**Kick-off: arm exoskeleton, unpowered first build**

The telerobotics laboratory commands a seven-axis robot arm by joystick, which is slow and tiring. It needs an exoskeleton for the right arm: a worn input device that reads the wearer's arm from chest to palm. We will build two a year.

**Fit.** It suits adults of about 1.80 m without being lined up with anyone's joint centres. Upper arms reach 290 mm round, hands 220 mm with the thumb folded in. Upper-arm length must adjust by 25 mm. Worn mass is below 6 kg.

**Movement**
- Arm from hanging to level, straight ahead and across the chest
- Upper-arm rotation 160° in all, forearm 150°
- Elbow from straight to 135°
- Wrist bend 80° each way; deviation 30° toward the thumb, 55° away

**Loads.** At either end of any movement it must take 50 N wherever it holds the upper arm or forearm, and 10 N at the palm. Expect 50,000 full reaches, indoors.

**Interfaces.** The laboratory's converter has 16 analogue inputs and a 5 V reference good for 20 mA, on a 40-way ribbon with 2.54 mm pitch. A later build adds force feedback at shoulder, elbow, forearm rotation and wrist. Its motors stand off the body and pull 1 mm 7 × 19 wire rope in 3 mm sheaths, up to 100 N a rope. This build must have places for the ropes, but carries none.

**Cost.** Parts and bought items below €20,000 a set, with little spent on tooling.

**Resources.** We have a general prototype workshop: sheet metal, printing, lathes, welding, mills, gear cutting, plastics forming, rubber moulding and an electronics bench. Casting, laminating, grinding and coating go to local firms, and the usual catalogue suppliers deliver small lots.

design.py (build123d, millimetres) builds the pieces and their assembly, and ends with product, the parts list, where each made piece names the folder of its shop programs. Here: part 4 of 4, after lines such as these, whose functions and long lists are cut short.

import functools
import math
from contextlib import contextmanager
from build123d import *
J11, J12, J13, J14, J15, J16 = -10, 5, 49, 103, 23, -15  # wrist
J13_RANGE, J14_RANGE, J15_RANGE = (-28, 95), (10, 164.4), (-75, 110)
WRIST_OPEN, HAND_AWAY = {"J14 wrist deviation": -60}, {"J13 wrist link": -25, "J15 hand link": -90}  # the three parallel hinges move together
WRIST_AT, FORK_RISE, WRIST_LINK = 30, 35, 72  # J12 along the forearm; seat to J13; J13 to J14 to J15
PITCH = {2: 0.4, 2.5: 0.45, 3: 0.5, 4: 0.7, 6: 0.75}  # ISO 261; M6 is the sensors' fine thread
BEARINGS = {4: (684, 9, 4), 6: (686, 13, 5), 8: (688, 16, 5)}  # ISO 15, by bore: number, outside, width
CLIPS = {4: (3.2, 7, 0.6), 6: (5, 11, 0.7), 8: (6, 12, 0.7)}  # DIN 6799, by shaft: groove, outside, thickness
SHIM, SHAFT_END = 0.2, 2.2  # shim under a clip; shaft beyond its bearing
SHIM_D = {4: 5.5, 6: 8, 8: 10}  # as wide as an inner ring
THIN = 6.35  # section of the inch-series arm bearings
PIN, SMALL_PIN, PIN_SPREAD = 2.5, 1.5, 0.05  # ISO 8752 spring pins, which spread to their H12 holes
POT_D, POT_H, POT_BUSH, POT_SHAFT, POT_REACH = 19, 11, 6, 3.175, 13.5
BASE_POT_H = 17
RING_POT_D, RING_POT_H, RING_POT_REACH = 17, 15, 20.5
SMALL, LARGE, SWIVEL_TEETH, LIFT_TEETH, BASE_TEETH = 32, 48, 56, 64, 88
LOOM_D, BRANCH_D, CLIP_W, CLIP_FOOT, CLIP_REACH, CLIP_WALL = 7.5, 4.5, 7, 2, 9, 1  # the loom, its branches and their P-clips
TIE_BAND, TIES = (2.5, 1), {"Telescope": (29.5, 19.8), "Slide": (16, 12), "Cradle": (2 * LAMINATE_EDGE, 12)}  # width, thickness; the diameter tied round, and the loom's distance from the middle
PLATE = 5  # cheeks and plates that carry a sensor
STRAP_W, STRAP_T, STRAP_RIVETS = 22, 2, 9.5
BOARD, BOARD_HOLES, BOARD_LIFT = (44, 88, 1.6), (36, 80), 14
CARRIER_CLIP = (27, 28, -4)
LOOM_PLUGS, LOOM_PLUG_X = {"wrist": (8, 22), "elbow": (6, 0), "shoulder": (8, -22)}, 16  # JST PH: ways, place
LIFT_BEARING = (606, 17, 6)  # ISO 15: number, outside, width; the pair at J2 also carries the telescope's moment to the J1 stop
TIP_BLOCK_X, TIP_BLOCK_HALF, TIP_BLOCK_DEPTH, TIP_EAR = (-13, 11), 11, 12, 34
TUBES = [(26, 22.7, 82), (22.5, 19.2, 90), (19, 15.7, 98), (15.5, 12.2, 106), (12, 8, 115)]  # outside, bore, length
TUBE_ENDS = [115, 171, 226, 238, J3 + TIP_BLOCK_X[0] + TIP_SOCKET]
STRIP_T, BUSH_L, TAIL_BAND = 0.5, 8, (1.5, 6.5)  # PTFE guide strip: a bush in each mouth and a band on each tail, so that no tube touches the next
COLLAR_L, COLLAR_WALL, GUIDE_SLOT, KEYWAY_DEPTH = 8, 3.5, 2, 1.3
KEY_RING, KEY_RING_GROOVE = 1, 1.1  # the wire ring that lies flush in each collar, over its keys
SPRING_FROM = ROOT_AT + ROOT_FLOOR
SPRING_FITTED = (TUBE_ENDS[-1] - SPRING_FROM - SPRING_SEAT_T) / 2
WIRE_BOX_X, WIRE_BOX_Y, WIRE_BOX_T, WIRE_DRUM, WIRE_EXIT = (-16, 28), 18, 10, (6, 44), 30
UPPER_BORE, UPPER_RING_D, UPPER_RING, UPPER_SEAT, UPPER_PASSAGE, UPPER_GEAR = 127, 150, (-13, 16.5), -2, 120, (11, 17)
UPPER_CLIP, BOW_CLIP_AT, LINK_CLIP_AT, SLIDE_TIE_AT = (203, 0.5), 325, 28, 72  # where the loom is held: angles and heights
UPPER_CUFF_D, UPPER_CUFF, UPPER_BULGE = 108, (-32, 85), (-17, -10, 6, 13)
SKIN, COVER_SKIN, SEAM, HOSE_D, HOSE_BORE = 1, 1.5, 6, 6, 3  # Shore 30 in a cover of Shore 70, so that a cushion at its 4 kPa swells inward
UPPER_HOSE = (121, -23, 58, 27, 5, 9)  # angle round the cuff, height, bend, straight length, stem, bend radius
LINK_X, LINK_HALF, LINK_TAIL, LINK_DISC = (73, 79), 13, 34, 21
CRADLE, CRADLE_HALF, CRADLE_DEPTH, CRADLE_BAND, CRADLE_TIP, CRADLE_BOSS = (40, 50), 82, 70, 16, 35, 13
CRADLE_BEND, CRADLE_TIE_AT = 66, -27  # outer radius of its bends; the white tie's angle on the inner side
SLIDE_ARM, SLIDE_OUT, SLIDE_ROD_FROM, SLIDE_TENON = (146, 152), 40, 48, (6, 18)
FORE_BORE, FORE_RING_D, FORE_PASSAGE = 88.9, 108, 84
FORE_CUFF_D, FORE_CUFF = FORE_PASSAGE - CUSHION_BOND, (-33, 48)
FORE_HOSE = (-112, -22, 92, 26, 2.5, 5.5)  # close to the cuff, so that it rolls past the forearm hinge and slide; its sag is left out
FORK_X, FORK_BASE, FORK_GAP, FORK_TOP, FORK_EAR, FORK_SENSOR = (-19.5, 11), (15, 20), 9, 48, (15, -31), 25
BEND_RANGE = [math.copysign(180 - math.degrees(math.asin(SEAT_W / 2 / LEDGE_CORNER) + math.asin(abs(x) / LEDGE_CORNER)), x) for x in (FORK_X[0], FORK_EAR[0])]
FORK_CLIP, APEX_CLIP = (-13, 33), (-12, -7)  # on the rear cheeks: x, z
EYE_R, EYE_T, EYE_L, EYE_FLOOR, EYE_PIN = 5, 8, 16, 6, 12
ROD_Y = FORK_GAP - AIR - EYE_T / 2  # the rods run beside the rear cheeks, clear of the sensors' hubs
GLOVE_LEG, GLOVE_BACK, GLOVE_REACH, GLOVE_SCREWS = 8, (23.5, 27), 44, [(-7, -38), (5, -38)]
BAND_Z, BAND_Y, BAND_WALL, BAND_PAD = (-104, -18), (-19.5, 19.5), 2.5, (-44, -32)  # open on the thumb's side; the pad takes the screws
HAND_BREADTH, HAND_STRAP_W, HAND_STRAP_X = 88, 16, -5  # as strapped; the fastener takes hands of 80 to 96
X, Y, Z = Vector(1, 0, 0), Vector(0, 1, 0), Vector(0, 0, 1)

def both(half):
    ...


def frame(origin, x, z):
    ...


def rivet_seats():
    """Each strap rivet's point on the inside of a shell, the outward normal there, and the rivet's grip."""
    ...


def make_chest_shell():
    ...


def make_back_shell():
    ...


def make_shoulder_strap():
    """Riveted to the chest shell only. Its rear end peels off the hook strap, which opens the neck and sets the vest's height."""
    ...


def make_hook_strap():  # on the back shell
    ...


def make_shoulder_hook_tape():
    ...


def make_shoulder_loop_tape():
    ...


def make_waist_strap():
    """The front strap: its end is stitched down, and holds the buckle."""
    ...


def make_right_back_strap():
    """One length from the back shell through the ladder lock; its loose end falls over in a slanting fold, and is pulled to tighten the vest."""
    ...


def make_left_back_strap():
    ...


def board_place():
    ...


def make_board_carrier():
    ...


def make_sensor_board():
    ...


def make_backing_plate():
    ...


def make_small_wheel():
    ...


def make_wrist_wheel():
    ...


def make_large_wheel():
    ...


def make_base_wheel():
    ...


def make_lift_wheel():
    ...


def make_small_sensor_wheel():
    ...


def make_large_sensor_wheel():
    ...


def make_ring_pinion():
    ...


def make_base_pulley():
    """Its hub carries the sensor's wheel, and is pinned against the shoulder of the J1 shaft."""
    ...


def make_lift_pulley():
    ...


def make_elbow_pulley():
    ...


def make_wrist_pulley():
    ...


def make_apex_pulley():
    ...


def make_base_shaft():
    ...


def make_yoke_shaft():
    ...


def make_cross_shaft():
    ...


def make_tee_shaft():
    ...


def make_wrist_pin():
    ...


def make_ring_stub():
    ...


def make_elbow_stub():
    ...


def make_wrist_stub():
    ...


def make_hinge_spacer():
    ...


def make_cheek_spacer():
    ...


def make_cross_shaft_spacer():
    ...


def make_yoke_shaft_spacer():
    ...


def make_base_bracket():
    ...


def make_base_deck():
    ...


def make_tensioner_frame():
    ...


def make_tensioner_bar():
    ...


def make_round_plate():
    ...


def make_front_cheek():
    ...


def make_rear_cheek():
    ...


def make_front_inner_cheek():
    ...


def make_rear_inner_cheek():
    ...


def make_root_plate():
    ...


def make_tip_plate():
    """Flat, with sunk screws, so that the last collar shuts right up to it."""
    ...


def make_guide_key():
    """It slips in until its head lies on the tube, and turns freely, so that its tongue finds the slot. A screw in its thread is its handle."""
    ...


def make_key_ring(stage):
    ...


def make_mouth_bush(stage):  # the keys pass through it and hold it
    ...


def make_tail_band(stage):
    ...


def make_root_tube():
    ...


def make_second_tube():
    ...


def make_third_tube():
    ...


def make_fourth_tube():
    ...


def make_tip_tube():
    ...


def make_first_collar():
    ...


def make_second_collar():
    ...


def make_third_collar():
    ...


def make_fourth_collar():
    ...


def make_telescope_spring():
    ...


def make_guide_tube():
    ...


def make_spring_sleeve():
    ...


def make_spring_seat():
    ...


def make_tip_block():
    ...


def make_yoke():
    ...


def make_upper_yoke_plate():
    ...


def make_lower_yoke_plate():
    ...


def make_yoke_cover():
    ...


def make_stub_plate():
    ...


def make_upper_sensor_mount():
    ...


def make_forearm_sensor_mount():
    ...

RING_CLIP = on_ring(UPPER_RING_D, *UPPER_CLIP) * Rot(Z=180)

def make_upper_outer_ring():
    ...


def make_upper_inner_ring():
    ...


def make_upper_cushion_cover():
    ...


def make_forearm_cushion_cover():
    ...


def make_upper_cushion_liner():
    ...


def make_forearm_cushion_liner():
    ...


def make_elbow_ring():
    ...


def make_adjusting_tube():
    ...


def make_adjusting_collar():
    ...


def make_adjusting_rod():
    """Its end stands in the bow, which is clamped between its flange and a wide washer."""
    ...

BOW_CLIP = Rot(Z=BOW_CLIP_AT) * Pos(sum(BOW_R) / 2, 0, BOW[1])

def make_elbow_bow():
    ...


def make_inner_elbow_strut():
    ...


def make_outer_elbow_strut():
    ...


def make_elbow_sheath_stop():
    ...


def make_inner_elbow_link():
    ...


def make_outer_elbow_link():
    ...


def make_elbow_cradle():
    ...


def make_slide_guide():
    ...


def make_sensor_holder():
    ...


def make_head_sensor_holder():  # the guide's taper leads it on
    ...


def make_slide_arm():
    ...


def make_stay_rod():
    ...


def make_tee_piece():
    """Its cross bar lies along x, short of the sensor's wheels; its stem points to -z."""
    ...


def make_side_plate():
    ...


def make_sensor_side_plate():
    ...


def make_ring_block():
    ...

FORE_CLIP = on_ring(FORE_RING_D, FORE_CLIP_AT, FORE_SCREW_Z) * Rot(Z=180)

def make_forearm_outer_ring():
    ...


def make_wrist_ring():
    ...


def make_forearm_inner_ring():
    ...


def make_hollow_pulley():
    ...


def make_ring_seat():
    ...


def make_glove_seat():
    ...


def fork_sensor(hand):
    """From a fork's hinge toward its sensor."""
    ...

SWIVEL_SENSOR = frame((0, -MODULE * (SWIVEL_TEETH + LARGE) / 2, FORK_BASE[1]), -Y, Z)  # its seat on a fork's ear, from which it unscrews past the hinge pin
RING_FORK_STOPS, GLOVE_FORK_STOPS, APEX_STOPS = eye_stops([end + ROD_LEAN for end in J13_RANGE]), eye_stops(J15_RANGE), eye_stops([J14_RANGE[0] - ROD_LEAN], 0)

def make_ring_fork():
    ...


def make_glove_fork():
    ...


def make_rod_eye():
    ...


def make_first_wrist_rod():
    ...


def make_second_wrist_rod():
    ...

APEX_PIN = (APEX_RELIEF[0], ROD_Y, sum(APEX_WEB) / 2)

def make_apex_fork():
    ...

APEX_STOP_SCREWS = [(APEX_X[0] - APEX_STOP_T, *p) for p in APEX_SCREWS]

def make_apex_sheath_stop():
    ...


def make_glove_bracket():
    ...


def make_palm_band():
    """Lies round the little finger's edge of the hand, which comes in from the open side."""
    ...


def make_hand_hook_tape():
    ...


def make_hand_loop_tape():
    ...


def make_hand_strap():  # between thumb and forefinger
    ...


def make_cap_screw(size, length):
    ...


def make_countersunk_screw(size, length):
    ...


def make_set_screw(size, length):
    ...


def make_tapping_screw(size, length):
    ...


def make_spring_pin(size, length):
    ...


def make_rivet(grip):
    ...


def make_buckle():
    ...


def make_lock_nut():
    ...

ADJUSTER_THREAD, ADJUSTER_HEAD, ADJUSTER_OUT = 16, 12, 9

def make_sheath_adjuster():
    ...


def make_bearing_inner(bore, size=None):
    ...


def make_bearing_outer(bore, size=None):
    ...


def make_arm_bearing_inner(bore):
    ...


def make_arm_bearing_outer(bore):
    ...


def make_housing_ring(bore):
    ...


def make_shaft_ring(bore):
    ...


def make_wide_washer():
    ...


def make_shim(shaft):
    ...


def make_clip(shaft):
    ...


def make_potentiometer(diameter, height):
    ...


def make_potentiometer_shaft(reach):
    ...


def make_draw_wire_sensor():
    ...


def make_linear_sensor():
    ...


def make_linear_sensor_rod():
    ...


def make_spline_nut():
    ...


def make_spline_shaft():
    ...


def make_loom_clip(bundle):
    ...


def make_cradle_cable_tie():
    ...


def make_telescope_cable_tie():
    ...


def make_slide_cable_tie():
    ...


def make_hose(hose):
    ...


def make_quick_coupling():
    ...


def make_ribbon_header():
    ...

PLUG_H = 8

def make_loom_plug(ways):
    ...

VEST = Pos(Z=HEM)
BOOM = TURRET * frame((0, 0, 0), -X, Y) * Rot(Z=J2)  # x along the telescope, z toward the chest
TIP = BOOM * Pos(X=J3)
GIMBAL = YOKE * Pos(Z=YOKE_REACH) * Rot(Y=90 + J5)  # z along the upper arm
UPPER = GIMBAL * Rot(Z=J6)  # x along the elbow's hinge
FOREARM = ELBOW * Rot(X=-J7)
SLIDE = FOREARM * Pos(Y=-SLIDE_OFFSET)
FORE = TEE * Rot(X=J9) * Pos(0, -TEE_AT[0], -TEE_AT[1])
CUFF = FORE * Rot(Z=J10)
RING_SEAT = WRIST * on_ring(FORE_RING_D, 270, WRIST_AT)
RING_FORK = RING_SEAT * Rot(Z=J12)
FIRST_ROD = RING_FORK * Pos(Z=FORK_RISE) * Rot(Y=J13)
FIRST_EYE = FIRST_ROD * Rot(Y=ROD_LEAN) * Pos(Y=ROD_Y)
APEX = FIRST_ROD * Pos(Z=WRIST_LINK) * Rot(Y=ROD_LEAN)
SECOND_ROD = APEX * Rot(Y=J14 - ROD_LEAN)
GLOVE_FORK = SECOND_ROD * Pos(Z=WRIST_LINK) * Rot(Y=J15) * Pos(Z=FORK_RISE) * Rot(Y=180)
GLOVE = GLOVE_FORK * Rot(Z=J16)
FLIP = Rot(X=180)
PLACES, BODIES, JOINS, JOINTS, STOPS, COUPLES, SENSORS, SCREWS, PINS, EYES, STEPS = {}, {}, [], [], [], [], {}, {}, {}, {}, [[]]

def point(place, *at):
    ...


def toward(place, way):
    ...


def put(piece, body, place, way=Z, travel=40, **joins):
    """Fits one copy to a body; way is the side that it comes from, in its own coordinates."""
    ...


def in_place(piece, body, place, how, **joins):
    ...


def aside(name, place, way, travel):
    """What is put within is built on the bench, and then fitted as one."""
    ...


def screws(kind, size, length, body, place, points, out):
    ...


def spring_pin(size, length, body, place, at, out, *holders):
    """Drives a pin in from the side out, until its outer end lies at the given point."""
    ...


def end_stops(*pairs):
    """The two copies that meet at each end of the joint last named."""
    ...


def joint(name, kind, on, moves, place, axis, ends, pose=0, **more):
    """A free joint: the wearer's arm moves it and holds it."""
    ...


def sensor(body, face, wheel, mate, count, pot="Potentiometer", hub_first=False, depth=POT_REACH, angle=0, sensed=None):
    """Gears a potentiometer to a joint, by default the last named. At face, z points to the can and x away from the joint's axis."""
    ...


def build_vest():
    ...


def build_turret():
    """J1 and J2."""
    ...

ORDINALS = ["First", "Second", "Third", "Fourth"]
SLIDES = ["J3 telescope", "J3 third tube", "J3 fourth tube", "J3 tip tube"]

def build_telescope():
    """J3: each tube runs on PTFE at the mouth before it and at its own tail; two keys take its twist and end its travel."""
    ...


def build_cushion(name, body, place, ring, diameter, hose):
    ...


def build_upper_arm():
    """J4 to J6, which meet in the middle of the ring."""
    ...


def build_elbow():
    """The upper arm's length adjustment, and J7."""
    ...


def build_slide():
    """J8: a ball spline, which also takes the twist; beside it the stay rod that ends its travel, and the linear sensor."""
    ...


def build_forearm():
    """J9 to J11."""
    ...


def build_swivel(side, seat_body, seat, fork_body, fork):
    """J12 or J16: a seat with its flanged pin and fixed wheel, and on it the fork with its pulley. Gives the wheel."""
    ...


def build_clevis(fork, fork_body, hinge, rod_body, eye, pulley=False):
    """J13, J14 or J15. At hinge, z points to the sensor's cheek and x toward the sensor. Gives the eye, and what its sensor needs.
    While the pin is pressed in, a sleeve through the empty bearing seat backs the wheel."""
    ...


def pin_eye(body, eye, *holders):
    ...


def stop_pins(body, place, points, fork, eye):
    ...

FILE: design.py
def build_wrist():
    """J12 to J16."""
    wheel = build_swivel("Ring", "wrist ring", RING_SEAT, "ring fork", RING_FORK)
    swivel = joint("J12 wrist bend", "hinge", "wrist ring", "ring fork", RING_SEAT, Z, BEND_RANGE, J12, after=WRIST_OPEN)
    end_stops(*[("Ring fork-1", "Ring seat-1")] * 2)
    link = joint("J13 wrist link", "hinge", "ring fork", "first rod", FIRST_ROD, Y, J13_RANGE, J13, after=WRIST_OPEN)
    socket, gearing = build_clevis("Ring fork-1", "ring fork", RING_FORK * frame((0, 0, FORK_RISE), fork_sensor(1), -Y), "first rod", FIRST_EYE)
    end_stops(*stop_pins("ring fork", RING_FORK, RING_FORK_STOPS, "Ring fork-1", socket))
    sensor("ring fork", RING_FORK * SWIVEL_SENSOR, "Large sensor wheel", wheel, SWIVEL_TEETH, hub_first=True, sensed=swivel)
    sensor(*gearing, sensed=link)
    rod = put("First wrist rod", "first rod", FIRST_EYE * Pos(Z=EYE_FLOOR), glue=socket)
    pin_eye("first rod", FIRST_EYE, socket, rod)
    apex = put("Apex fork", "first rod", APEX, glue=rod)
    spring_pin(SMALL_PIN, 10, "first rod", APEX, APEX_PIN, X, apex, rod)
    link = joint("J14 wrist deviation", "hinge", "first rod", "second rod", APEX, Y, J14_RANGE, J14, after=HAND_AWAY)
    end = SECOND_ROD * Pos(Z=WRIST_LINK)
    near, far = SECOND_ROD * Pos(Y=ROD_Y), end * Pos(Y=ROD_Y) * FLIP
    socket, gearing = build_clevis(apex, "first rod", APEX * frame((0, 0, 0), -X, -Y), "second rod", near, pulley=True)
    end_stops(*stop_pins("first rod", APEX, APEX_STOPS, apex, socket), (socket, apex))
    sensor(*gearing, sensed=link)
    put("Apex sheath stop", "first rod", APEX, -X)
    screws("Countersunk", 2, 8, "first rod", APEX, APEX_STOP_SCREWS, -X)
    rod = put("Second wrist rod", "second rod", near * Pos(Z=EYE_FLOOR), glue=socket)
    pin_eye("second rod", near, socket, rod)
    with aside("glove", SECOND_ROD, Z, 30):
        put("Glove bracket", "glove", GLOVE)
        band, strap_seat = put("Palm band", "glove", GLOVE, -Y), GLOVE * Pos(X=HAND_STRAP_X)
        screws("Tapping", 2.9, 9.5, "glove", GLOVE, [(x, GLOVE_BACK[1], z) for x, z in GLOVE_SCREWS], Y)
        put("Hand hook tape", "glove", strap_seat, Y, glue=band)
        with aside("hand strap", GLOVE, -Z, 60):
            put("Hand loop tape", "glove", strap_seat, sew=put("Hand strap", "glove", strap_seat, glue=band))
        wheel = build_swivel("Glove", "glove", GLOVE, "glove fork", GLOVE_FORK)
        link = joint("J15 hand link", "hinge", "second rod", "glove fork", end, Y, J15_RANGE, J15, after=WRIST_OPEN)
        socket, gearing = build_clevis("Glove fork-1", "glove fork", GLOVE_FORK * frame((0, 0, FORK_RISE), fork_sensor(-1), -Y), "second rod", far)
        end_stops(*stop_pins("glove fork", GLOVE_FORK, [(-x, y, z) for x, y, z in GLOVE_FORK_STOPS], "Glove fork-1", socket))
        joint("J16 hand bend", "hinge", "glove fork", "glove", GLOVE, Z, BEND_RANGE, J16)
        end_stops(*[("Glove seat-1", "Glove fork-1")] * 2)
        sensor("glove fork", GLOVE_FORK * SWIVEL_SENSOR, "Large sensor wheel", wheel, SWIVEL_TEETH, hub_first=True)
        sensor(*gearing, sensed=link)
    JOINS.append([rod, socket, "glue"])
    pin_eye("second rod", far, socket, rod)


def rear_cheek(at, way):
    return frame((at[0], FORK_GAP + PLATE, at[1]), way, Y)


def build_loom_holders():
    """One clip or tie holds the loom on each side of every large joint, one relieves the board's plugs, and one each group of sensors beyond the slide."""
    tapping, long, short = ("Tapping", 2.9, 9.5), ("Cap", 2.5, 8), ("Cap", 2.5, 6)
    for name, body, place, screw, bundle in (("Board", "vest", VEST * board_place() * Pos(CARRIER_CLIP), tapping, LOOM_D),
                                             ("Ring", "upper ring", GIMBAL * RING_CLIP, long, LOOM_D),
                                             ("Bow", "elbow bow", UPPER * BOW_CLIP, long, LOOM_D),
                                             ("Link", "cradle", FOREARM * frame((LINK_X[1], 0, LINK_CLIP_AT), -Z, X), long, LOOM_D),
                                             ("Forearm", "forearm ring", FORE * FORE_CLIP, short, BRANCH_D),
                                             ("Fork", "ring fork", RING_FORK * rear_cheek(FORK_CLIP, -X), short, BRANCH_D),
                                             ("Apex", "first rod", APEX * rear_cheek(APEX_CLIP, -X), short, BRANCH_D),
                                             ("Glove", "glove fork", GLOVE_FORK * rear_cheek((-FORK_CLIP[0], FORK_CLIP[1]), Z), short, BRANCH_D)):
        put("Loom clip" if bundle == LOOM_D else "Branch clip", body, place, Z, 12)
        screws(*screw, body, place, [(0, 0, CLIP_FOOT)], Z)
        EYES[name] = body, place * frame((CLIP_REACH, 0, bundle / 2 + CLIP_WALL), X, Y)
    bend = FOREARM * Pos(CRADLE_HALF - CRADLE_BEND, CRADLE_BEND - CRADLE_DEPTH, sum(CRADLE) / 2)
    for name, body, place, tube in (("Telescope", "second stage", BOOM * frame((TUBE_ENDS[1] - COLLAR_L / 2, 0, 0), Z - Y, X), "Second collar-1"),
                                    ("Slide", "cradle", SLIDE * Pos(Z=SLIDE_TIE_AT), "Slide guide-1"),
                                    ("Cradle", "cradle", bend * Rot(Z=CRADLE_TIE_AT) * frame((CRADLE_BEND - CRADLE_BAND / 2, 0, 0), X, Y), "Elbow cradle-1")):
        in_place(f"{name} cable tie", body, place, "tied", tie=tube)
        EYES[name] = body, place * Pos(X=TIES[name][1])


def build():
    for stage in (build_vest, build_turret, build_telescope, build_upper_arm, build_elbow, build_slide, build_forearm, build_wrist):
        stage()
    build_cushion("Upper", "upper cuff", UPPER, "Upper inner ring-1", UPPER_CUFF_D, UPPER_HOSE)
    build_cushion("Forearm", "forearm cuff", CUFF, "Forearm inner ring-1", FORE_CUFF_D, FORE_HOSE)
    build_loom_holders()


def placed(name, piece):
    return [place * piece for place in PLACES[name]]


# ---- Materials

BRIGHT, BLACK = ("aluminium 6061-T6", "aluminium"), ("aluminium 6061-T6", "black anodised")
STAINLESS = ("stainless steel 303", "stainless steel")
MADE = {
    ("PC", "#38383c plastic"): ["Chest shell", "Back shell"],
    ("phenolic laminate", "#26262a plastic"): ["Yoke", "Elbow bow", "Elbow cradle"],
    ("fabric", "black fabric"): ["Shoulder strap", "Hook strap", "Waist strap", "Right back strap", "Left back strap"],
    ("fabric", "white fabric"): ["Hand strap"],
    ("silicone", "black rubber"): ["Upper cushion cover", "Upper cushion liner", "Forearm cushion cover", "Forearm cushion liner"],
    ("PETG", "white plastic"): ["Palm band"],
    ("PETG", "black plastic"): ["Board carrier"],
    ("acetal (POM)", "white plastic"): ["Ring pinion"],
    ("FR4", "#a39a62 plastic"): ["Sensor board"],
    ("spring steel", "steel"): ["Telescope spring"],
    ("alloy steel 42CrMo4", "blackened steel"): ["Tip tube"],
    ("stainless steel 420", "stainless steel"): ["Base shaft", "Yoke shaft", "Cross shaft", "Tee shaft", "Wrist pin", "Ring stub", "Elbow stub", "Wrist stub"],
    ("phosphor bronze", "bronze"): ["Guide key", "Spring seat"],
    ("brass C260", "brass"): ["Spring sleeve"],
    STAINLESS: ["Small wheel", "Wrist wheel", "Large wheel", "Base wheel", "Lift wheel", "Cheek spacer", "Hinge spacer", "Cross shaft spacer",
                "Yoke shaft spacer", "Stay rod", "Adjusting rod"],
    ("aluminium 7075-T6", "black anodised"): ["Second tube", "Third tube", "Fourth tube", "First wrist rod", "Second wrist rod"],
    BLACK: ["Adjusting tube", "Slide guide", "Tee piece"],
    BRIGHT: ["Backing plate", "Small sensor wheel", "Large sensor wheel", "Base pulley", "Lift pulley", "Elbow pulley", "Wrist pulley", "Apex pulley",
             "Base bracket", "Base deck", "Tensioner frame", "Tensioner bar", "Round plate", "Front cheek", "Rear cheek", "Front inner cheek",
             "Rear inner cheek", "Root plate", "Root tube", "Tip plate", "First collar", "Second collar", "Third collar", "Fourth collar", "Guide tube", "Tip block",
             "Upper yoke plate", "Lower yoke plate", "Yoke cover", "Stub plate", "Upper sensor mount", "Forearm sensor mount", "Upper outer ring",
             "Upper inner ring", "Elbow ring", "Adjusting collar", "Inner elbow strut", "Outer elbow strut", "Elbow sheath stop", "Inner elbow link",
             "Outer elbow link", "Sensor holder", "Head sensor holder", "Slide arm", "Side plate", "Sensor side plate", "Ring block", "Forearm outer ring",
             "Wrist ring", "Forearm inner ring", "Hollow pulley", "Ring seat", "Glove seat", "Ring fork", "Glove fork", "Rod eye", "Apex fork",
             "Apex sheath stop", "Glove bracket"],
}


def unit(name, material, finish, grams, *threads, **more):
    """A bought piece; each thread is male: diameter, from, to."""
    listed = [{"male": True, "d": d, "pitch": PITCH[d], "from": [0, 0, z0], "to": [0, 0, z1]} for d, z0, z1 in threads]
    return {"bought": name, "material": material, "finish": finish, "grams": grams, **({"threads": listed} if listed else {}), **more}


def bought():
    standards = {"Cap": "ISO4762 M", "Countersunk": "ISO10642 M", "Set": "ISO4026 M", "Tapping": "TAPPING "}
    pieces = {name: {"bought": f"{standards[kind]}{size}x{length}", "finish": "stainless steel"} for name, (kind, size, length) in SCREWS.items()}
    for shaft, (number, _, _) in BEARINGS.items():
        pieces |= {f"Bearing {number} {ring}": {"bought": f"BEARING {number}"} for ring in ("inner", "outer")}
        pieces[f"Clip {shaft}"] = {"bought": f"DIN6799 {CLIPS[shaft][0]}"}
        pieces[f"Shim {shaft}"] = {"bought": f"inner-ring shim washer {shaft} x {SHIM_D[shaft]} x {SHIM}", "material": "stainless steel 304", "finish": "stainless steel"}
    for ring, grams in (("inner", 2), ("outer", 4)):
        pieces[f"Bearing 606 {ring}"] = unit("deep groove ball bearing 606-2Z, 6 x 17 x 6, 835 N static", "bearing steel", "steel", grams)
    for piece, name, finish, grams in (("Potentiometer", "conductive-plastic potentiometer 19 mm, 10k, endless, M6 bush", "#e6e0c8 plastic", 8),
                                       ("Base potentiometer", "conductive-plastic potentiometer 19 x 17 mm, 10k, endless, M6 bush", "brass", 12),
                                       ("Ring potentiometer", "ten-turn potentiometer 17 mm, 10k, M6 bush", "black plastic", 9)):
        pieces[piece] = unit(name, "aluminium", finish, grams, (POT_BUSH, 0, -4.5))
        pieces[f"{piece} shaft"] = unit(name, "stainless steel", "stainless steel", 1.3)
    for name, bore, grams in (("Upper", UPPER_BORE, 45), ("Forearm", FORE_BORE, 32)):
        sold = f"thin section bearing {bore} x {bore + 2 * THIN:.1f} x {THIN}, four-point"
        pieces |= {f"{name} bearing {ring}": unit(sold, "bearing steel", "ground steel", grams) for ring in ("inner", "outer")}
        for ring, size in (("housing", bore + 2 * THIN), ("shaft", bore)):
            pieces[f"{name} {ring} ring"] = unit(f"light snap ring (circlip) for a {size:.1f} {ring}", "spring steel", "steel", round(size / 18), flexible=True)
        pieces[f"{name} hose"] = unit(f"silicone hose {HOSE_D} x {HOSE_BORE}, formed for the {name.lower()} cushion", "silicone", "black rubber", 1.2)
    for name, (size, length) in PINS.items():
        pieces[name] = unit(f"slotted spring pin ISO 8752 {size} x {length}, heavy duty", "spring steel", "oiled spring steel", round(0.0037 * size ** 2 * length, 2), flexible=True)
    for name, (size, _, _) in zip(ORDINALS, TUBES):
        pieces[f"{name} key ring"] = unit(f"round wire snap ring for a {size + 2 * COLLAR_WALL:g} mm shaft, wire {KEY_RING}", "stainless spring steel 301", "stainless steel", 0.5, flexible=True)
    for size, _, _ in TUBES[1:]:
        for name, width in (("Mouth bush", BUSH_L), ("Tail band", TAIL_BAND[1] - TAIL_BAND[0])):
            pieces[f"{name} {size}"] = unit(f"PTFE guide strip {width:g} x {STRIP_T}, cut for a {size} mm tube", "PTFE", "dark grey plastic", round(0.0035 * size * width, 2), flexible=True)
    for name, width, colour, grams in (("Shoulder", STRAP_W, "black", 0.7), ("Hand", HAND_STRAP_W, "white", 0.2)):
        pieces |= {f"{name} {half} tape": unit(f"hook-and-loop fastener, {width} mm", "fabric", f"{colour} fabric", grams) for half in ("hook", "loop")}
    spline = "ball spline 8 x 15 x 37, 14 N m static, its shaft ordered with a cross-drilled 6 mm end"
    linear = "linear potentiometer 9.5 mm, 75 mm stroke, 10k"
    return pieces | {
        **{f"Rivet 4x{grip}": {"bought": f"RIVET 4x{grip}", "finish": "aluminium"} for *_, grip in rivet_seats()},
        **{f"Loom connector {ways}": unit(f"JST PH header with its keyed plug, {ways} ways", "PA6", "white plastic", 0.6) for ways in (6, 8)},
        "Buckle": unit(f"ladder-lock buckle for {STRAP_W} mm webbing", "acetal (POM)", "black plastic", 6),
        "Wide washer": unit("wide washer ISO 7093, 4.3 x 12 x 1", "stainless steel 304", "stainless steel", 0.8),
        "Lock nut": {"bought": "ISO4035 M4"},
        "Sheath adjuster": unit("Bowden cable adjuster M4", "brass", "nickel", 4, (4, 0, -ADJUSTER_THREAD)),
        "Draw wire sensor": unit("draw-wire potentiometer 375 mm, 10k", "aluminium", "#1c3f80 paint", 33),
        "Linear sensor": unit(linear, "stainless steel", "stainless steel", 22),
        "Linear sensor rod": unit(linear, "stainless steel", "stainless steel", 6, (3, *SLIDE_ARM)),
        "Spline nut": unit(spline, "bearing steel", "ground steel", 35),
        "Spline shaft": unit(spline, "bearing steel", "ground steel", 43),
        **{name: unit(f"nylon P-clip for a {bundle} mm bundle", "PA6", "black plastic", 0.4) for name, bundle in (("Loom clip", LOOM_D), ("Branch clip", BRANCH_D))},
        **{f"{name} cable tie": unit(f"cable tie {TIE_BAND[0]} mm, cut off at the {name.lower()}", "PA6", f"{colour} plastic", 0.3, flexible=True)
           for name, colour in zip(TIES, ("white", "black", "white"))},
        "Quick coupling": unit("self-sealing quick coupling for a 3 mm air hose", "acetal (POM)", "#d8d4c0 plastic", 2),
        "Ribbon header": unit("IDC latching header, 2 x 20, 2.54 mm, keyed", "PBT-GF30", "#8fb0dc plastic", 9),
    }


# ---- Loom

LEAD_D, LEAD_LAY, LEAD_COLOURS = 1.6, 100, ("#8c2420 plastic", "black plastic", "#b09a68 plastic", "black plastic")  # lay: degrees from knot to knot
RUNS = {  # each run of the loom: the run that it goes on in, and its knots (body, x, y, z) and holders (name, way through)
    "J16": ("hand", [("glove fork", -611, -184, 558), ("glove fork", -609, -195, 564), ("glove fork", -612, -195, 578)]),
    "J15": ("hand", [("glove fork", -617, -194, 574)]),
    "hand": ("apex", [("glove fork", -621, -186, 589), ("glove fork", -621, -167, 595), ("glove fork", -622, -152, 599), ("Glove", -1),
        ("glove fork", -614, -135, 571), ("second rod", -651, -136, 550), ("second rod", -679, -136, 530)]),
    "J14": ("apex", [("first rod", -667, -163, 502), ("first rod", -677, -155, 508), ("first rod", -677, -133, 517), ("first rod", -672, -115, 520),
        ("Apex", -1), ("first rod", -649, -104, 508), ("first rod", -663, -104, 500)]),
    "apex": ("wrist", [("first rod", -694, -136, 491), ("first rod", -686, -156, 450), ("first rod", -651, -191, 431)]),
    "J13": ("fork", [("ring fork", -590, -143, 462)]),
    "J12": ("fork", [("ring fork", -600, -148, 480), ("ring fork", -592, -153, 471), ("ring fork", -580, -143, 465)]),
    "J11": ("fork", [("wrist ring", -525, -198, 511), ("wrist ring", -547, -190, 499), ("ring fork", -572, -154, 460)]),
    "fork": ("wrist", [("ring fork", -576, -128, 464), ("ring fork", -571, -109, 475), ("ring fork", -574, -96, 484), ("Fork", 1),
        ("ring fork", -598, -93, 471), ("ring fork", -614, -126, 460), ("ring fork", -617, -176, 443)]),
    "wrist": ("slide", [("ring fork", -615, -221, 418), ("wrist ring", -593, -226, 399), ("forearm cuff", -580, -184, 388),
        ("slider", -571, -136, 381)]),
    "J10": ("tee", [("forearm ring", -433, -81, 489), ("forearm ring", -452, -59, 498), ("forearm ring", -489, -49, 503),
        ("forearm ring", -520, -53, 495)]),
    "J9": ("tee", [("forearm ring", -561, -63, 463), ("forearm ring", -547, -50, 481), ("forearm ring", -533, -51, 491)]),
    "tee": ("slide", [("forearm ring", -534, -63, 486), ("Forearm", 1), ("forearm ring", -547, -76, 467), ("forearm ring", -547, -63, 452),
        ("slider", -583, -52, 423), ("slider", -606, -71, 402), ("slider", -598, -97, 385)]),
    "slide": ("cradle", [("cradle", -560, -96, 373), ("Slide", -1), ("cradle", -554, -78, 342)]),
    "J8": ("cradle", [("cradle", -575, -39, 295), ("cradle", -570, -53, 294), ("cradle", -564, -71, 311)]),
    "cradle": ("elbow", [("cradle", -555, -86, 323), ("cradle", -534, -105, 313), ("Cradle", 1), ("cradle", -491, -116, 301), ("Link", 1)]),
    "J7": ("elbow", [("cradle", -466, -104, 246), ("cradle", -469, -112, 264)]),
    "elbow": ("crest", [("cradle", -449, -133, 278), ("elbow bow", -422, -131, 278), ("elbow bow", -411, -94, 281), ("Bow", -1), ("elbow bow", -388, -42, 257),
        ("elbow bow", -351, -52, 244), ("elbow bow", -321, -52, 236), ("elbow bow", -306, -38, 252), ("elbow bow", -328, -21, 260),
        ("elbow bow", -357, -4, 269), ("elbow bow", -370, 19, 302), ("upper cuff", -367, 59, 335), ("upper ring", -337, 79, 368)]),
    "crest": ("shoulder", [("Ring", 1)]),
    "J6": ("crest", [("upper ring", -308, 52, 440), ("upper ring", -303, 70, 410), ("upper ring", -312, 76, 378)]),
    "J5": ("ring", [("yoke", -349, 19, 483)]),
    "J4": ("ring", [("tip", -321, -174, 399), ("yoke", -372, -165, 400), ("yoke", -390, -140, 422), ("yoke", -371, -78, 460),
        ("yoke", -349, -11, 485)]),
    "ring": ("crest", [("yoke", -329, 42, 478), ("upper ring", -313, 70, 440), ("upper ring", -311, 77, 390)]),
    "shoulder": ("board", [("upper ring", -291, 60, 319), ("upper ring", -269, 92, 321), ("upper ring", -243, 96, 334), ("upper ring", -245, 49, 346),
        ("second stage", -232, -80, 340), ("second stage", -222, -134, 328), ("Telescope", -1), ("second stage", -186, -138, 309),
        ("second stage", -195, -130, 290), ("second stage", -201, -130, 260), ("boom", -213, -112, 200), ("vest", -234, -107, 163),
        ("vest", -238, -122, 151), ("vest", -208, -139, 191), ("vest", -175, -131, 225), ("vest", -152, -109, 219)]),
    "J3": ("turret", [("boom", 2, -166, 306), ("boom", 4, -166, 278)]),
    "J2": ("turret", [("turret", -11, -209, 278), ("turret", -3, -203, 258)]),
    "turret": ("base", [("turret", 0, -168, 236), ("vest", -6, -148, 204), ("vest", -37, -143, 202), ("vest", -75, -144, 208)]),
    "J1": ("base", [("vest", -80, -163, 215)]),
    "base": ("board", [("vest", -96, -155, 196), ("vest", -101, -142, 156), ("vest", -122, -124, 174), ("vest", -134, -109, 211)]),
    "board": (None, [("Board", -1), ("vest", -163, -107, 169)]),
}


def knot(name, *at):
    """The body that carries a knot, its place, and in a holder its direction."""
    if name not in EYES:
        return name, Vector(at), None
    body, eye = EYES[name]
    return body, eye.position, Vector(toward(eye, Z * at[0]))


def route(run):
    return [run, *route(RUNS[run][0])] if run else []


def lead(number, pin):
    """A sensor's three-core lead, from its lugs along the loom, twisted with the others, to its place in the plug."""
    (body, lugs), knots = SENSORS[f"J{number} sensor"], []
    for run in route(f"J{number}"):
        strand = sum(run in route(f"J{other + 1}") for other in range(number, len(SENSORS)))
        knots += [(*knot(*row), strand) for row in RUNS[run][1]]
    knots.append((*knot("vest", *point(pin, 6, 0, 11)), strand))
    line, through = [lugs.position, *[at for _, at, *_ in knots], pin.position], [[body, point(lugs), toward(lugs, Z)]]
    for k, (holder, at, held, strand) in enumerate(knots):
        way = ((at - line[k]).normalized() + (line[k + 2] - at).normalized()).normalized() if held is None else held
        section = frame(at, way.cross(Y), way) * Rot(Z=LEAD_LAY * (k - len(knots)) + 137 * strand)
        through += [[holder, point(section, 0.44 * LEAD_D * math.sqrt(strand + 1.5), 0, z), list(way)] for z in ([0] if held is None else both(CLIP_W / 2))]
    return {"d": LEAD_D, "finish": LEAD_COLOURS[strand % len(LEAD_COLOURS)], "through": [*through, ["vest", point(pin), toward(pin, -Z)]]}


def cables():
    pins = [VEST * board_place() * Pos(LOOM_PLUG_X, y + 2 * k + 1 - ways, BOARD[2] + PLUG_H) for ways, y in reversed(LOOM_PLUGS.values()) for k in range(1, ways - 1)]
    ends = ("boom", point(BOOM, WIRE_BOX_X[1], WIRE_EXIT, 3)), ("tip", point(TIP, TIP_BLOCK_X[0] + 3, WIRE_EXIT, TIP_BLOCK_DEPTH - PLATE - 0.3))
    draw_wire = {"d": 0.5, "finish": "stainless steel", "through": [[*end, toward(BOOM, X)] for end in ends]}
    return [*[lead(number, pin) for number, pin in enumerate(pins, 1)], draw_wire]



POSES = [(11, -6, -29, -28, -2, -23, -22, 13, -84, -30, 0, 0, 0, 0, 0, 0, 0, 0, 0),
         (42, 31, -40, -40, -2, -38, -12, 33, -45, -85, 12, -8, -70, 10, 21, -3, 8, -4, 19),
         (0, 19, 0, 2, 29, 9, 32, 0, -20, -45, 6, 6, 45, -10, -15, 25, -33, 28, -14),
         (0,) * 19]


def show():
    axes = [j["name"] for j in JOINTS if j["name"].startswith("J") and "range" in j]
    moves = [dict(zip(axes, pose)) for pose in POSES]
    return [{"move": move | {"spring guide": sum(move[slide] for slide in SLIDES) / 2}, "seconds": 1.5} for move in moves]


if __name__ == "__main__":
    build()
    assembly = Compound(children=[
        *placed("Chest shell", make_chest_shell()),  # Chest shell
        *placed("Backing plate", make_backing_plate()),  # Backing plate
        *placed("Base bracket", make_base_bracket()),  # Base bracket
        *placed("Cap screw M4x14", make_cap_screw(4, 14)),  # Cap screw M4x14
        *placed("Board carrier", make_board_carrier()),  # Board carrier
        *placed("Sensor board", make_sensor_board()),  # Sensor board
        *placed("Tapping screw 2.9x9.5", make_tapping_screw(2.9, 9.5)),  # Tapping screw 2.9x9.5
        *placed("Ribbon header", make_ribbon_header()),  # Ribbon header
        *placed("Loom connector 8", make_loom_plug(8)),  # Loom connector 8
        *placed("Loom connector 6", make_loom_plug(6)),  # Loom connector 6
        *placed("Back shell", make_back_shell()),  # Back shell
        *placed("Shoulder strap", make_shoulder_strap()),  # Shoulder strap
        *placed("Waist strap", make_waist_strap()),  # Waist strap
        *placed("Buckle", make_buckle()),  # Buckle
        *placed("Right back strap", make_right_back_strap()),  # Right back strap
        *placed("Left back strap", make_left_back_strap()),  # Left back strap
        *placed("Hook strap", make_hook_strap()),  # Hook strap
        *placed("Shoulder hook tape", make_shoulder_hook_tape()),  # Shoulder hook tape
        *placed("Shoulder loop tape", make_shoulder_loop_tape()),  # Shoulder loop tape
        *placed("Rivet 4x5", make_rivet(5)),  # Rivet 4x5
        *placed("Rivet 4x6", make_rivet(6)),  # Rivet 4x6
        *placed("Rivet 4x7", make_rivet(7)),  # Rivet 4x7
        *placed("Bearing 688 outer", make_bearing_outer(8)),  # Bearing 688 outer
        *placed("Bearing 688 inner", make_bearing_inner(8)),  # Bearing 688 inner
        *placed("Round plate", make_round_plate()),  # Round plate
        *placed("Base shaft", make_base_shaft()),  # Base shaft
        *placed("Countersunk screw M3x8", make_countersunk_screw(3, 8)),  # Countersunk screw M3x8
        *placed("Front cheek", make_front_cheek()),  # Front cheek
        *placed("Rear cheek", make_rear_cheek()),  # Rear cheek
        *placed("Cap screw M2.5x10", make_cap_screw(2.5, 10)),  # Cap screw M2.5x10
        *placed("Lift pulley", make_lift_pulley()),  # Lift pulley
        *placed("Front inner cheek", make_front_inner_cheek()),  # Front inner cheek
        *placed("Bearing 606 outer", make_bearing_outer(6, LIFT_BEARING)),  # Bearing 606 outer
        *placed("Bearing 606 inner", make_bearing_inner(6, LIFT_BEARING)),  # Bearing 606 inner
        *placed("Bearing 686 outer", make_bearing_outer(6)),  # Bearing 686 outer
        *placed("Bearing 686 inner", make_bearing_inner(6)),  # Bearing 686 inner
        *placed("Cheek spacer", make_cheek_spacer()),  # Cheek spacer
        *placed("Cross shaft spacer", make_cross_shaft_spacer()),  # Cross shaft spacer
        *placed("Rear inner cheek", make_rear_inner_cheek()),  # Rear inner cheek
        *placed("Lift wheel", make_lift_wheel()),  # Lift wheel
        *placed("Countersunk screw M2x12", make_countersunk_screw(2, 12)),  # Countersunk screw M2x12
        *placed("Countersunk screw M2.5x10", make_countersunk_screw(2.5, 10)),  # Countersunk screw M2.5x10
        *placed("Root plate", make_root_plate()),  # Root plate
        *placed("Draw wire sensor", make_draw_wire_sensor()),  # Draw wire sensor
        *placed("Countersunk screw M2.5x14", make_countersunk_screw(2.5, 14)),  # Countersunk screw M2.5x14
        *placed("Cross shaft", make_cross_shaft()),  # Cross shaft
        *placed("Shim 6", make_shim(6)),  # Shim 6
        *placed("Clip 6", make_clip(6)),  # Clip 6
        *placed("Shim 8", make_shim(8)),  # Shim 8
        *placed("Clip 8", make_clip(8)),  # Clip 8
        *placed("Base deck", make_base_deck()),  # Base deck
        *placed("Countersunk screw M3x12", make_countersunk_screw(3, 12)),  # Countersunk screw M3x12
        *placed("Base wheel", make_base_wheel()),  # Base wheel
        *placed("Base pulley", make_base_pulley()),  # Base pulley
        *placed("Large sensor wheel", make_large_sensor_wheel()),  # Large sensor wheel
        *placed("Base potentiometer", make_potentiometer(POT_D, BASE_POT_H)),  # Base potentiometer
        *placed("Base potentiometer shaft", make_potentiometer_shaft(POT_REACH)),  # Base potentiometer shaft
        *placed("Set screw M2x3", make_set_screw(2, 3)),  # Set screw M2x3
        *placed("Small sensor wheel", make_small_sensor_wheel()),  # Small sensor wheel
        *placed("Potentiometer", make_potentiometer(POT_D, POT_H)),  # Potentiometer
        *placed("Potentiometer shaft", make_potentiometer_shaft(POT_REACH)),  # Potentiometer shaft
        *placed("Tensioner frame", make_tensioner_frame()),  # Tensioner frame
        *placed("Tensioner bar", make_tensioner_bar()),  # Tensioner bar
        *placed("Cap screw M2.5x16", make_cap_screw(2.5, 16)),  # Cap screw M2.5x16
        *placed("Lock nut", make_lock_nut()),  # Lock nut
        *placed("Sheath adjuster", make_sheath_adjuster()),  # Sheath adjuster
        *placed("Guide tube", make_guide_tube()),  # Guide tube
        *placed("Root tube", make_root_tube()),  # Root tube
        *placed("First collar", make_first_collar()),  # First collar
        *placed("Second tube", make_second_tube()),  # Second tube
        *placed("Guide key", make_guide_key()),  # Guide key
        *placed("First key ring", make_key_ring(0)),  # First key ring
        *placed("Second key ring", make_key_ring(1)),  # Second key ring
        *placed("Third key ring", make_key_ring(2)),  # Third key ring
        *placed("Fourth key ring", make_key_ring(3)),  # Fourth key ring

        *placed("Mouth bush 22.5", make_mouth_bush(1)),  # Mouth bush 22.5
        *placed("Tail band 22.5", make_tail_band(1)),  # Tail band 22.5
        *placed("Mouth bush 19", make_mouth_bush(2)),  # Mouth bush 19
        *placed("Tail band 19", make_tail_band(2)),  # Tail band 19
        *placed("Mouth bush 15.5", make_mouth_bush(3)),  # Mouth bush 15.5
        *placed("Tail band 15.5", make_tail_band(3)),  # Tail band 15.5
        *placed("Mouth bush 12", make_mouth_bush(4)),  # Mouth bush 12
        *placed("Tail band 12", make_tail_band(4)),  # Tail band 12
        *placed("Second collar", make_second_collar()),  # Second collar
        *placed("Third tube", make_third_tube()),  # Third tube
        *placed("Third collar", make_third_collar()),  # Third collar
        *placed("Fourth tube", make_fourth_tube()),  # Fourth tube
        *placed("Fourth collar", make_fourth_collar()),  # Fourth collar
        *placed("Tip tube", make_tip_tube()),  # Tip tube
        *placed("Telescope spring", make_telescope_spring()),  # Telescope spring
        *placed("Spring sleeve", make_spring_sleeve()),  # Spring sleeve
        *placed("Spring seat", make_spring_seat()),  # Spring seat
        *placed("Tip block", make_tip_block()),  # Tip block
        *placed("Tip plate", make_tip_plate()),  # Tip plate
        *placed("Cap screw M2.5x8", make_cap_screw(2.5, 8)),  # Cap screw M2.5x8
        *placed("Upper outer ring", make_upper_outer_ring()),  # Upper outer ring
        *placed("Upper bearing outer", make_arm_bearing_outer(UPPER_BORE)),  # Upper bearing outer
        *placed("Upper bearing inner", make_arm_bearing_inner(UPPER_BORE)),  # Upper bearing inner
        *placed("Upper housing ring", make_housing_ring(UPPER_BORE)),  # Upper housing ring
        *placed("Upper inner ring", make_upper_inner_ring()),  # Upper inner ring
        *placed("Upper shaft ring", make_shaft_ring(UPPER_BORE)),  # Upper shaft ring
        *placed("Stub plate", make_stub_plate()),  # Stub plate
        *placed("Ring stub", make_ring_stub()),  # Ring stub
        *placed("Large wheel", make_large_wheel()),  # Large wheel
        *placed("Upper yoke plate", make_upper_yoke_plate()),  # Upper yoke plate
        *placed("Yoke cover", make_yoke_cover()),  # Yoke cover
        *placed("Lower yoke plate", make_lower_yoke_plate()),  # Lower yoke plate
        *placed("Yoke", make_yoke()),  # Yoke
        *placed("Yoke shaft", make_yoke_shaft()),  # Yoke shaft
        *placed("Yoke shaft spacer", make_yoke_shaft_spacer()),  # Yoke shaft spacer
        *placed("Countersunk screw M3x16", make_countersunk_screw(3, 16)),  # Countersunk screw M3x16
        *placed("Countersunk screw M3x14", make_countersunk_screw(3, 14)),  # Countersunk screw M3x14
        *placed("Upper sensor mount", make_upper_sensor_mount()),  # Upper sensor mount
        *placed("Ring pinion", make_ring_pinion()),  # Ring pinion
        *placed("Ring potentiometer", make_potentiometer(RING_POT_D, RING_POT_H)),  # Ring potentiometer
        *placed("Ring potentiometer shaft", make_potentiometer_shaft(RING_POT_REACH)),  # Ring potentiometer shaft
        *placed("Set screw M2x4", make_set_screw(2, 4)),  # Set screw M2x4
        *placed("Elbow ring", make_elbow_ring()),  # Elbow ring
        *placed("Adjusting tube", make_adjusting_tube()),  # Adjusting tube
        *placed("Adjusting collar", make_adjusting_collar()),  # Adjusting collar
        *placed("Countersunk screw M4x14", make_countersunk_screw(4, 14)),  # Countersunk screw M4x14
        *placed("Cap screw M2.5x12", make_cap_screw(2.5, 12)),  # Cap screw M2.5x12
        *placed("Elbow bow", make_elbow_bow()),  # Elbow bow
        *placed("Adjusting rod", make_adjusting_rod()),  # Adjusting rod
        *placed("Wide washer", make_wide_washer()),  # Wide washer
        *placed("Cap screw M4x10", make_cap_screw(4, 10)),  # Cap screw M4x10
        *placed("Inner elbow strut", make_inner_elbow_strut()),  # Inner elbow strut
        *placed("Elbow stub", make_elbow_stub()),  # Elbow stub
        *placed("Outer elbow strut", make_outer_elbow_strut()),  # Outer elbow strut
        *placed("Cap screw M3x16", make_cap_screw(3, 16)),  # Cap screw M3x16
        *placed("Elbow sheath stop", make_elbow_sheath_stop()),  # Elbow sheath stop
        *placed("Countersunk screw M2.5x12", make_countersunk_screw(2.5, 12)),  # Countersunk screw M2.5x12
        *placed("Cap screw M3x8", make_cap_screw(3, 8)),  # Cap screw M3x8
        *placed("Outer elbow link", make_outer_elbow_link()),  # Outer elbow link
        *placed("Elbow pulley", make_elbow_pulley()),  # Elbow pulley
        *placed("Inner elbow link", make_inner_elbow_link()),  # Inner elbow link
        *placed("Elbow cradle", make_elbow_cradle()),  # Elbow cradle
        *placed("Slide guide", make_slide_guide()),  # Slide guide
        *placed("Spline nut", make_spline_nut()),  # Spline nut
        *placed("Spline shaft", make_spline_shaft()),  # Spline shaft
        *placed("Set screw M2.5x4", make_set_screw(2.5, 4)),  # Set screw M2.5x4
        *placed("Sensor holder", make_sensor_holder()),  # Sensor holder
        *placed("Head sensor holder", make_head_sensor_holder()),  # Head sensor holder
        *placed("Slide arm", make_slide_arm()),  # Slide arm
        *placed("Stay rod", make_stay_rod()),  # Stay rod
        *placed("Clip 4", make_clip(4)),  # Clip 4
        *placed("Linear sensor", make_linear_sensor()),  # Linear sensor
        *placed("Linear sensor rod", make_linear_sensor_rod()),  # Linear sensor rod
        *placed("Forearm outer ring", make_forearm_outer_ring()),  # Forearm outer ring
        *placed("Forearm bearing outer", make_arm_bearing_outer(FORE_BORE)),  # Forearm bearing outer
        *placed("Forearm bearing inner", make_arm_bearing_inner(FORE_BORE)),  # Forearm bearing inner
        *placed("Forearm housing ring", make_housing_ring(FORE_BORE)),  # Forearm housing ring
        *placed("Ring block", make_ring_block()),  # Ring block
        *placed("Side plate", make_side_plate()),  # Side plate
        *placed("Bearing 684 outer", make_bearing_outer(4)),  # Bearing 684 outer
        *placed("Bearing 684 inner", make_bearing_inner(4)),  # Bearing 684 inner
        *placed("Sensor side plate", make_sensor_side_plate()),  # Sensor side plate
        *placed("Small wheel", make_small_wheel()),  # Small wheel
        *placed("Tee piece", make_tee_piece()),  # Tee piece
        *placed("Tee shaft", make_tee_shaft()),  # Tee shaft
        *placed("Shim 4", make_shim(4)),  # Shim 4
        *placed("Forearm inner ring", make_forearm_inner_ring()),  # Forearm inner ring
        *placed("Hollow pulley", make_hollow_pulley()),  # Hollow pulley
        *placed("Forearm sensor mount", make_forearm_sensor_mount()),  # Forearm sensor mount
        *placed("Wrist ring", make_wrist_ring()),  # Wrist ring
        *placed("Forearm shaft ring", make_shaft_ring(FORE_BORE)),  # Forearm shaft ring
        *placed("Ring seat", make_ring_seat()),  # Ring seat
        *placed("Wrist stub", make_wrist_stub()),  # Wrist stub
        *placed("Wrist wheel", make_wrist_wheel()),  # Wrist wheel
        *placed("Ring fork", make_ring_fork()),  # Ring fork
        *placed("Wrist pulley", make_wrist_pulley()),  # Wrist pulley
        *placed("Countersunk screw M2x8", make_countersunk_screw(2, 8)),  # Countersunk screw M2x8
        *placed("Rod eye", make_rod_eye()),  # Rod eye
        *placed("Wrist pin", make_wrist_pin()),  # Wrist pin
        *placed("Hinge spacer", make_hinge_spacer()),  # Hinge spacer
        *placed("First wrist rod", make_first_wrist_rod()),  # First wrist rod
        *placed("Apex fork", make_apex_fork()),  # Apex fork
        *placed("Apex pulley", make_apex_pulley()),  # Apex pulley
        *placed("Apex sheath stop", make_apex_sheath_stop()),  # Apex sheath stop
        *placed("Second wrist rod", make_second_wrist_rod()),  # Second wrist rod
        *placed("Glove bracket", make_glove_bracket()),  # Glove bracket
        *placed("Palm band", make_palm_band()),  # Palm band
        *placed("Hand strap", make_hand_strap()),  # Hand strap
        *placed("Hand hook tape", make_hand_hook_tape()),  # Hand hook tape
        *placed("Hand loop tape", make_hand_loop_tape()),  # Hand loop tape
        *placed("Glove seat", make_glove_seat()),  # Glove seat
        *placed("Glove fork", make_glove_fork()),  # Glove fork
        *placed("Upper cushion cover", make_upper_cushion_cover()),  # Upper cushion cover
        *placed("Upper cushion liner", make_upper_cushion_liner()),  # Upper cushion liner
        *placed("Upper hose", make_hose(UPPER_HOSE)),  # Upper hose
        *placed("Quick coupling", make_quick_coupling()),  # Quick coupling
        *placed("Forearm cushion cover", make_forearm_cushion_cover()),  # Forearm cushion cover
        *placed("Forearm cushion liner", make_forearm_cushion_liner()),  # Forearm cushion liner
        *placed("Forearm hose", make_hose(FORE_HOSE)),  # Forearm hose
        *placed("Loom clip", make_loom_clip(LOOM_D)),  # Loom clip
        *placed("Branch clip", make_loom_clip(BRANCH_D)),  # Branch clip
        *placed("Cap screw M2.5x6", make_cap_screw(2.5, 6)),  # Cap screw M2.5x6
        *placed("Spring pin 1.5x10", make_spring_pin(1.5, 10)),  # Spring pin 1.5x10
        *placed("Spring pin 2.5x6", make_spring_pin(2.5, 6)),  # Spring pin 2.5x6
        *placed("Spring pin 2.5x8", make_spring_pin(2.5, 8)),  # Spring pin 2.5x8
        *placed("Spring pin 2.5x10", make_spring_pin(2.5, 10)),  # Spring pin 2.5x10
        *placed("Spring pin 2.5x12", make_spring_pin(2.5, 12)),  # Spring pin 2.5x12
        *placed("Telescope cable tie", make_telescope_cable_tie()),  # Telescope cable tie
        *placed("Slide cable tie", make_slide_cable_tie()),  # Slide cable tie
        *placed("Cradle cable tie", make_cradle_cable_tie()),  # Cradle cable tie
    ])

    made = {name: {"folder": name.lower().replace(" ", "_"), "material": material, "finish": finish} for (material, finish), names in MADE.items() for name in names}

    product = {
        "name": "ESA human arm exoskeleton",
        "yearly": 2,
        "pieces": made | bought(),
        "bodies": BODIES,
        "joins": JOINS,
        "joints": JOINTS,
        "stops": STOPS,
        "couples": COUPLES,
        "springs": [{"copy": f"Telescope spring-{k}", "from": [near, point(BOOM, x, 0, 0)], "to": [far, point(BOOM, x + SPRING_FITTED, 0, 0)]}
                    for k, near, far, x in ((1, "boom", "spring guide", SPRING_FROM), (2, "spring guide", "tip", TUBE_ENDS[-1] - SPRING_FITTED))],
        "tools": [{"on": "Palm band-1", "at": point(GLOVE, 0, BAND_Y[0], sum(BAND_Z) / 2), "payload_kg": 0}],  # an input device
        # Supply: one 5 V rail of 12 mA from the laboratory's converter, through the ribbon header and a resettable fuse on the sensor board.
        # Sensors, 10k each, one filtered analogue line each: J1 to J6 on the shoulder plug, J7 to J10 on the elbow plug, J11 to J16 on the wrist plug.
        "cables": cables(),
        "order": STEPS[0],
        "show": show(),
        "stands": False,  # it is worn
        "spec": {"grams": 5000, "volts": 5},
    }
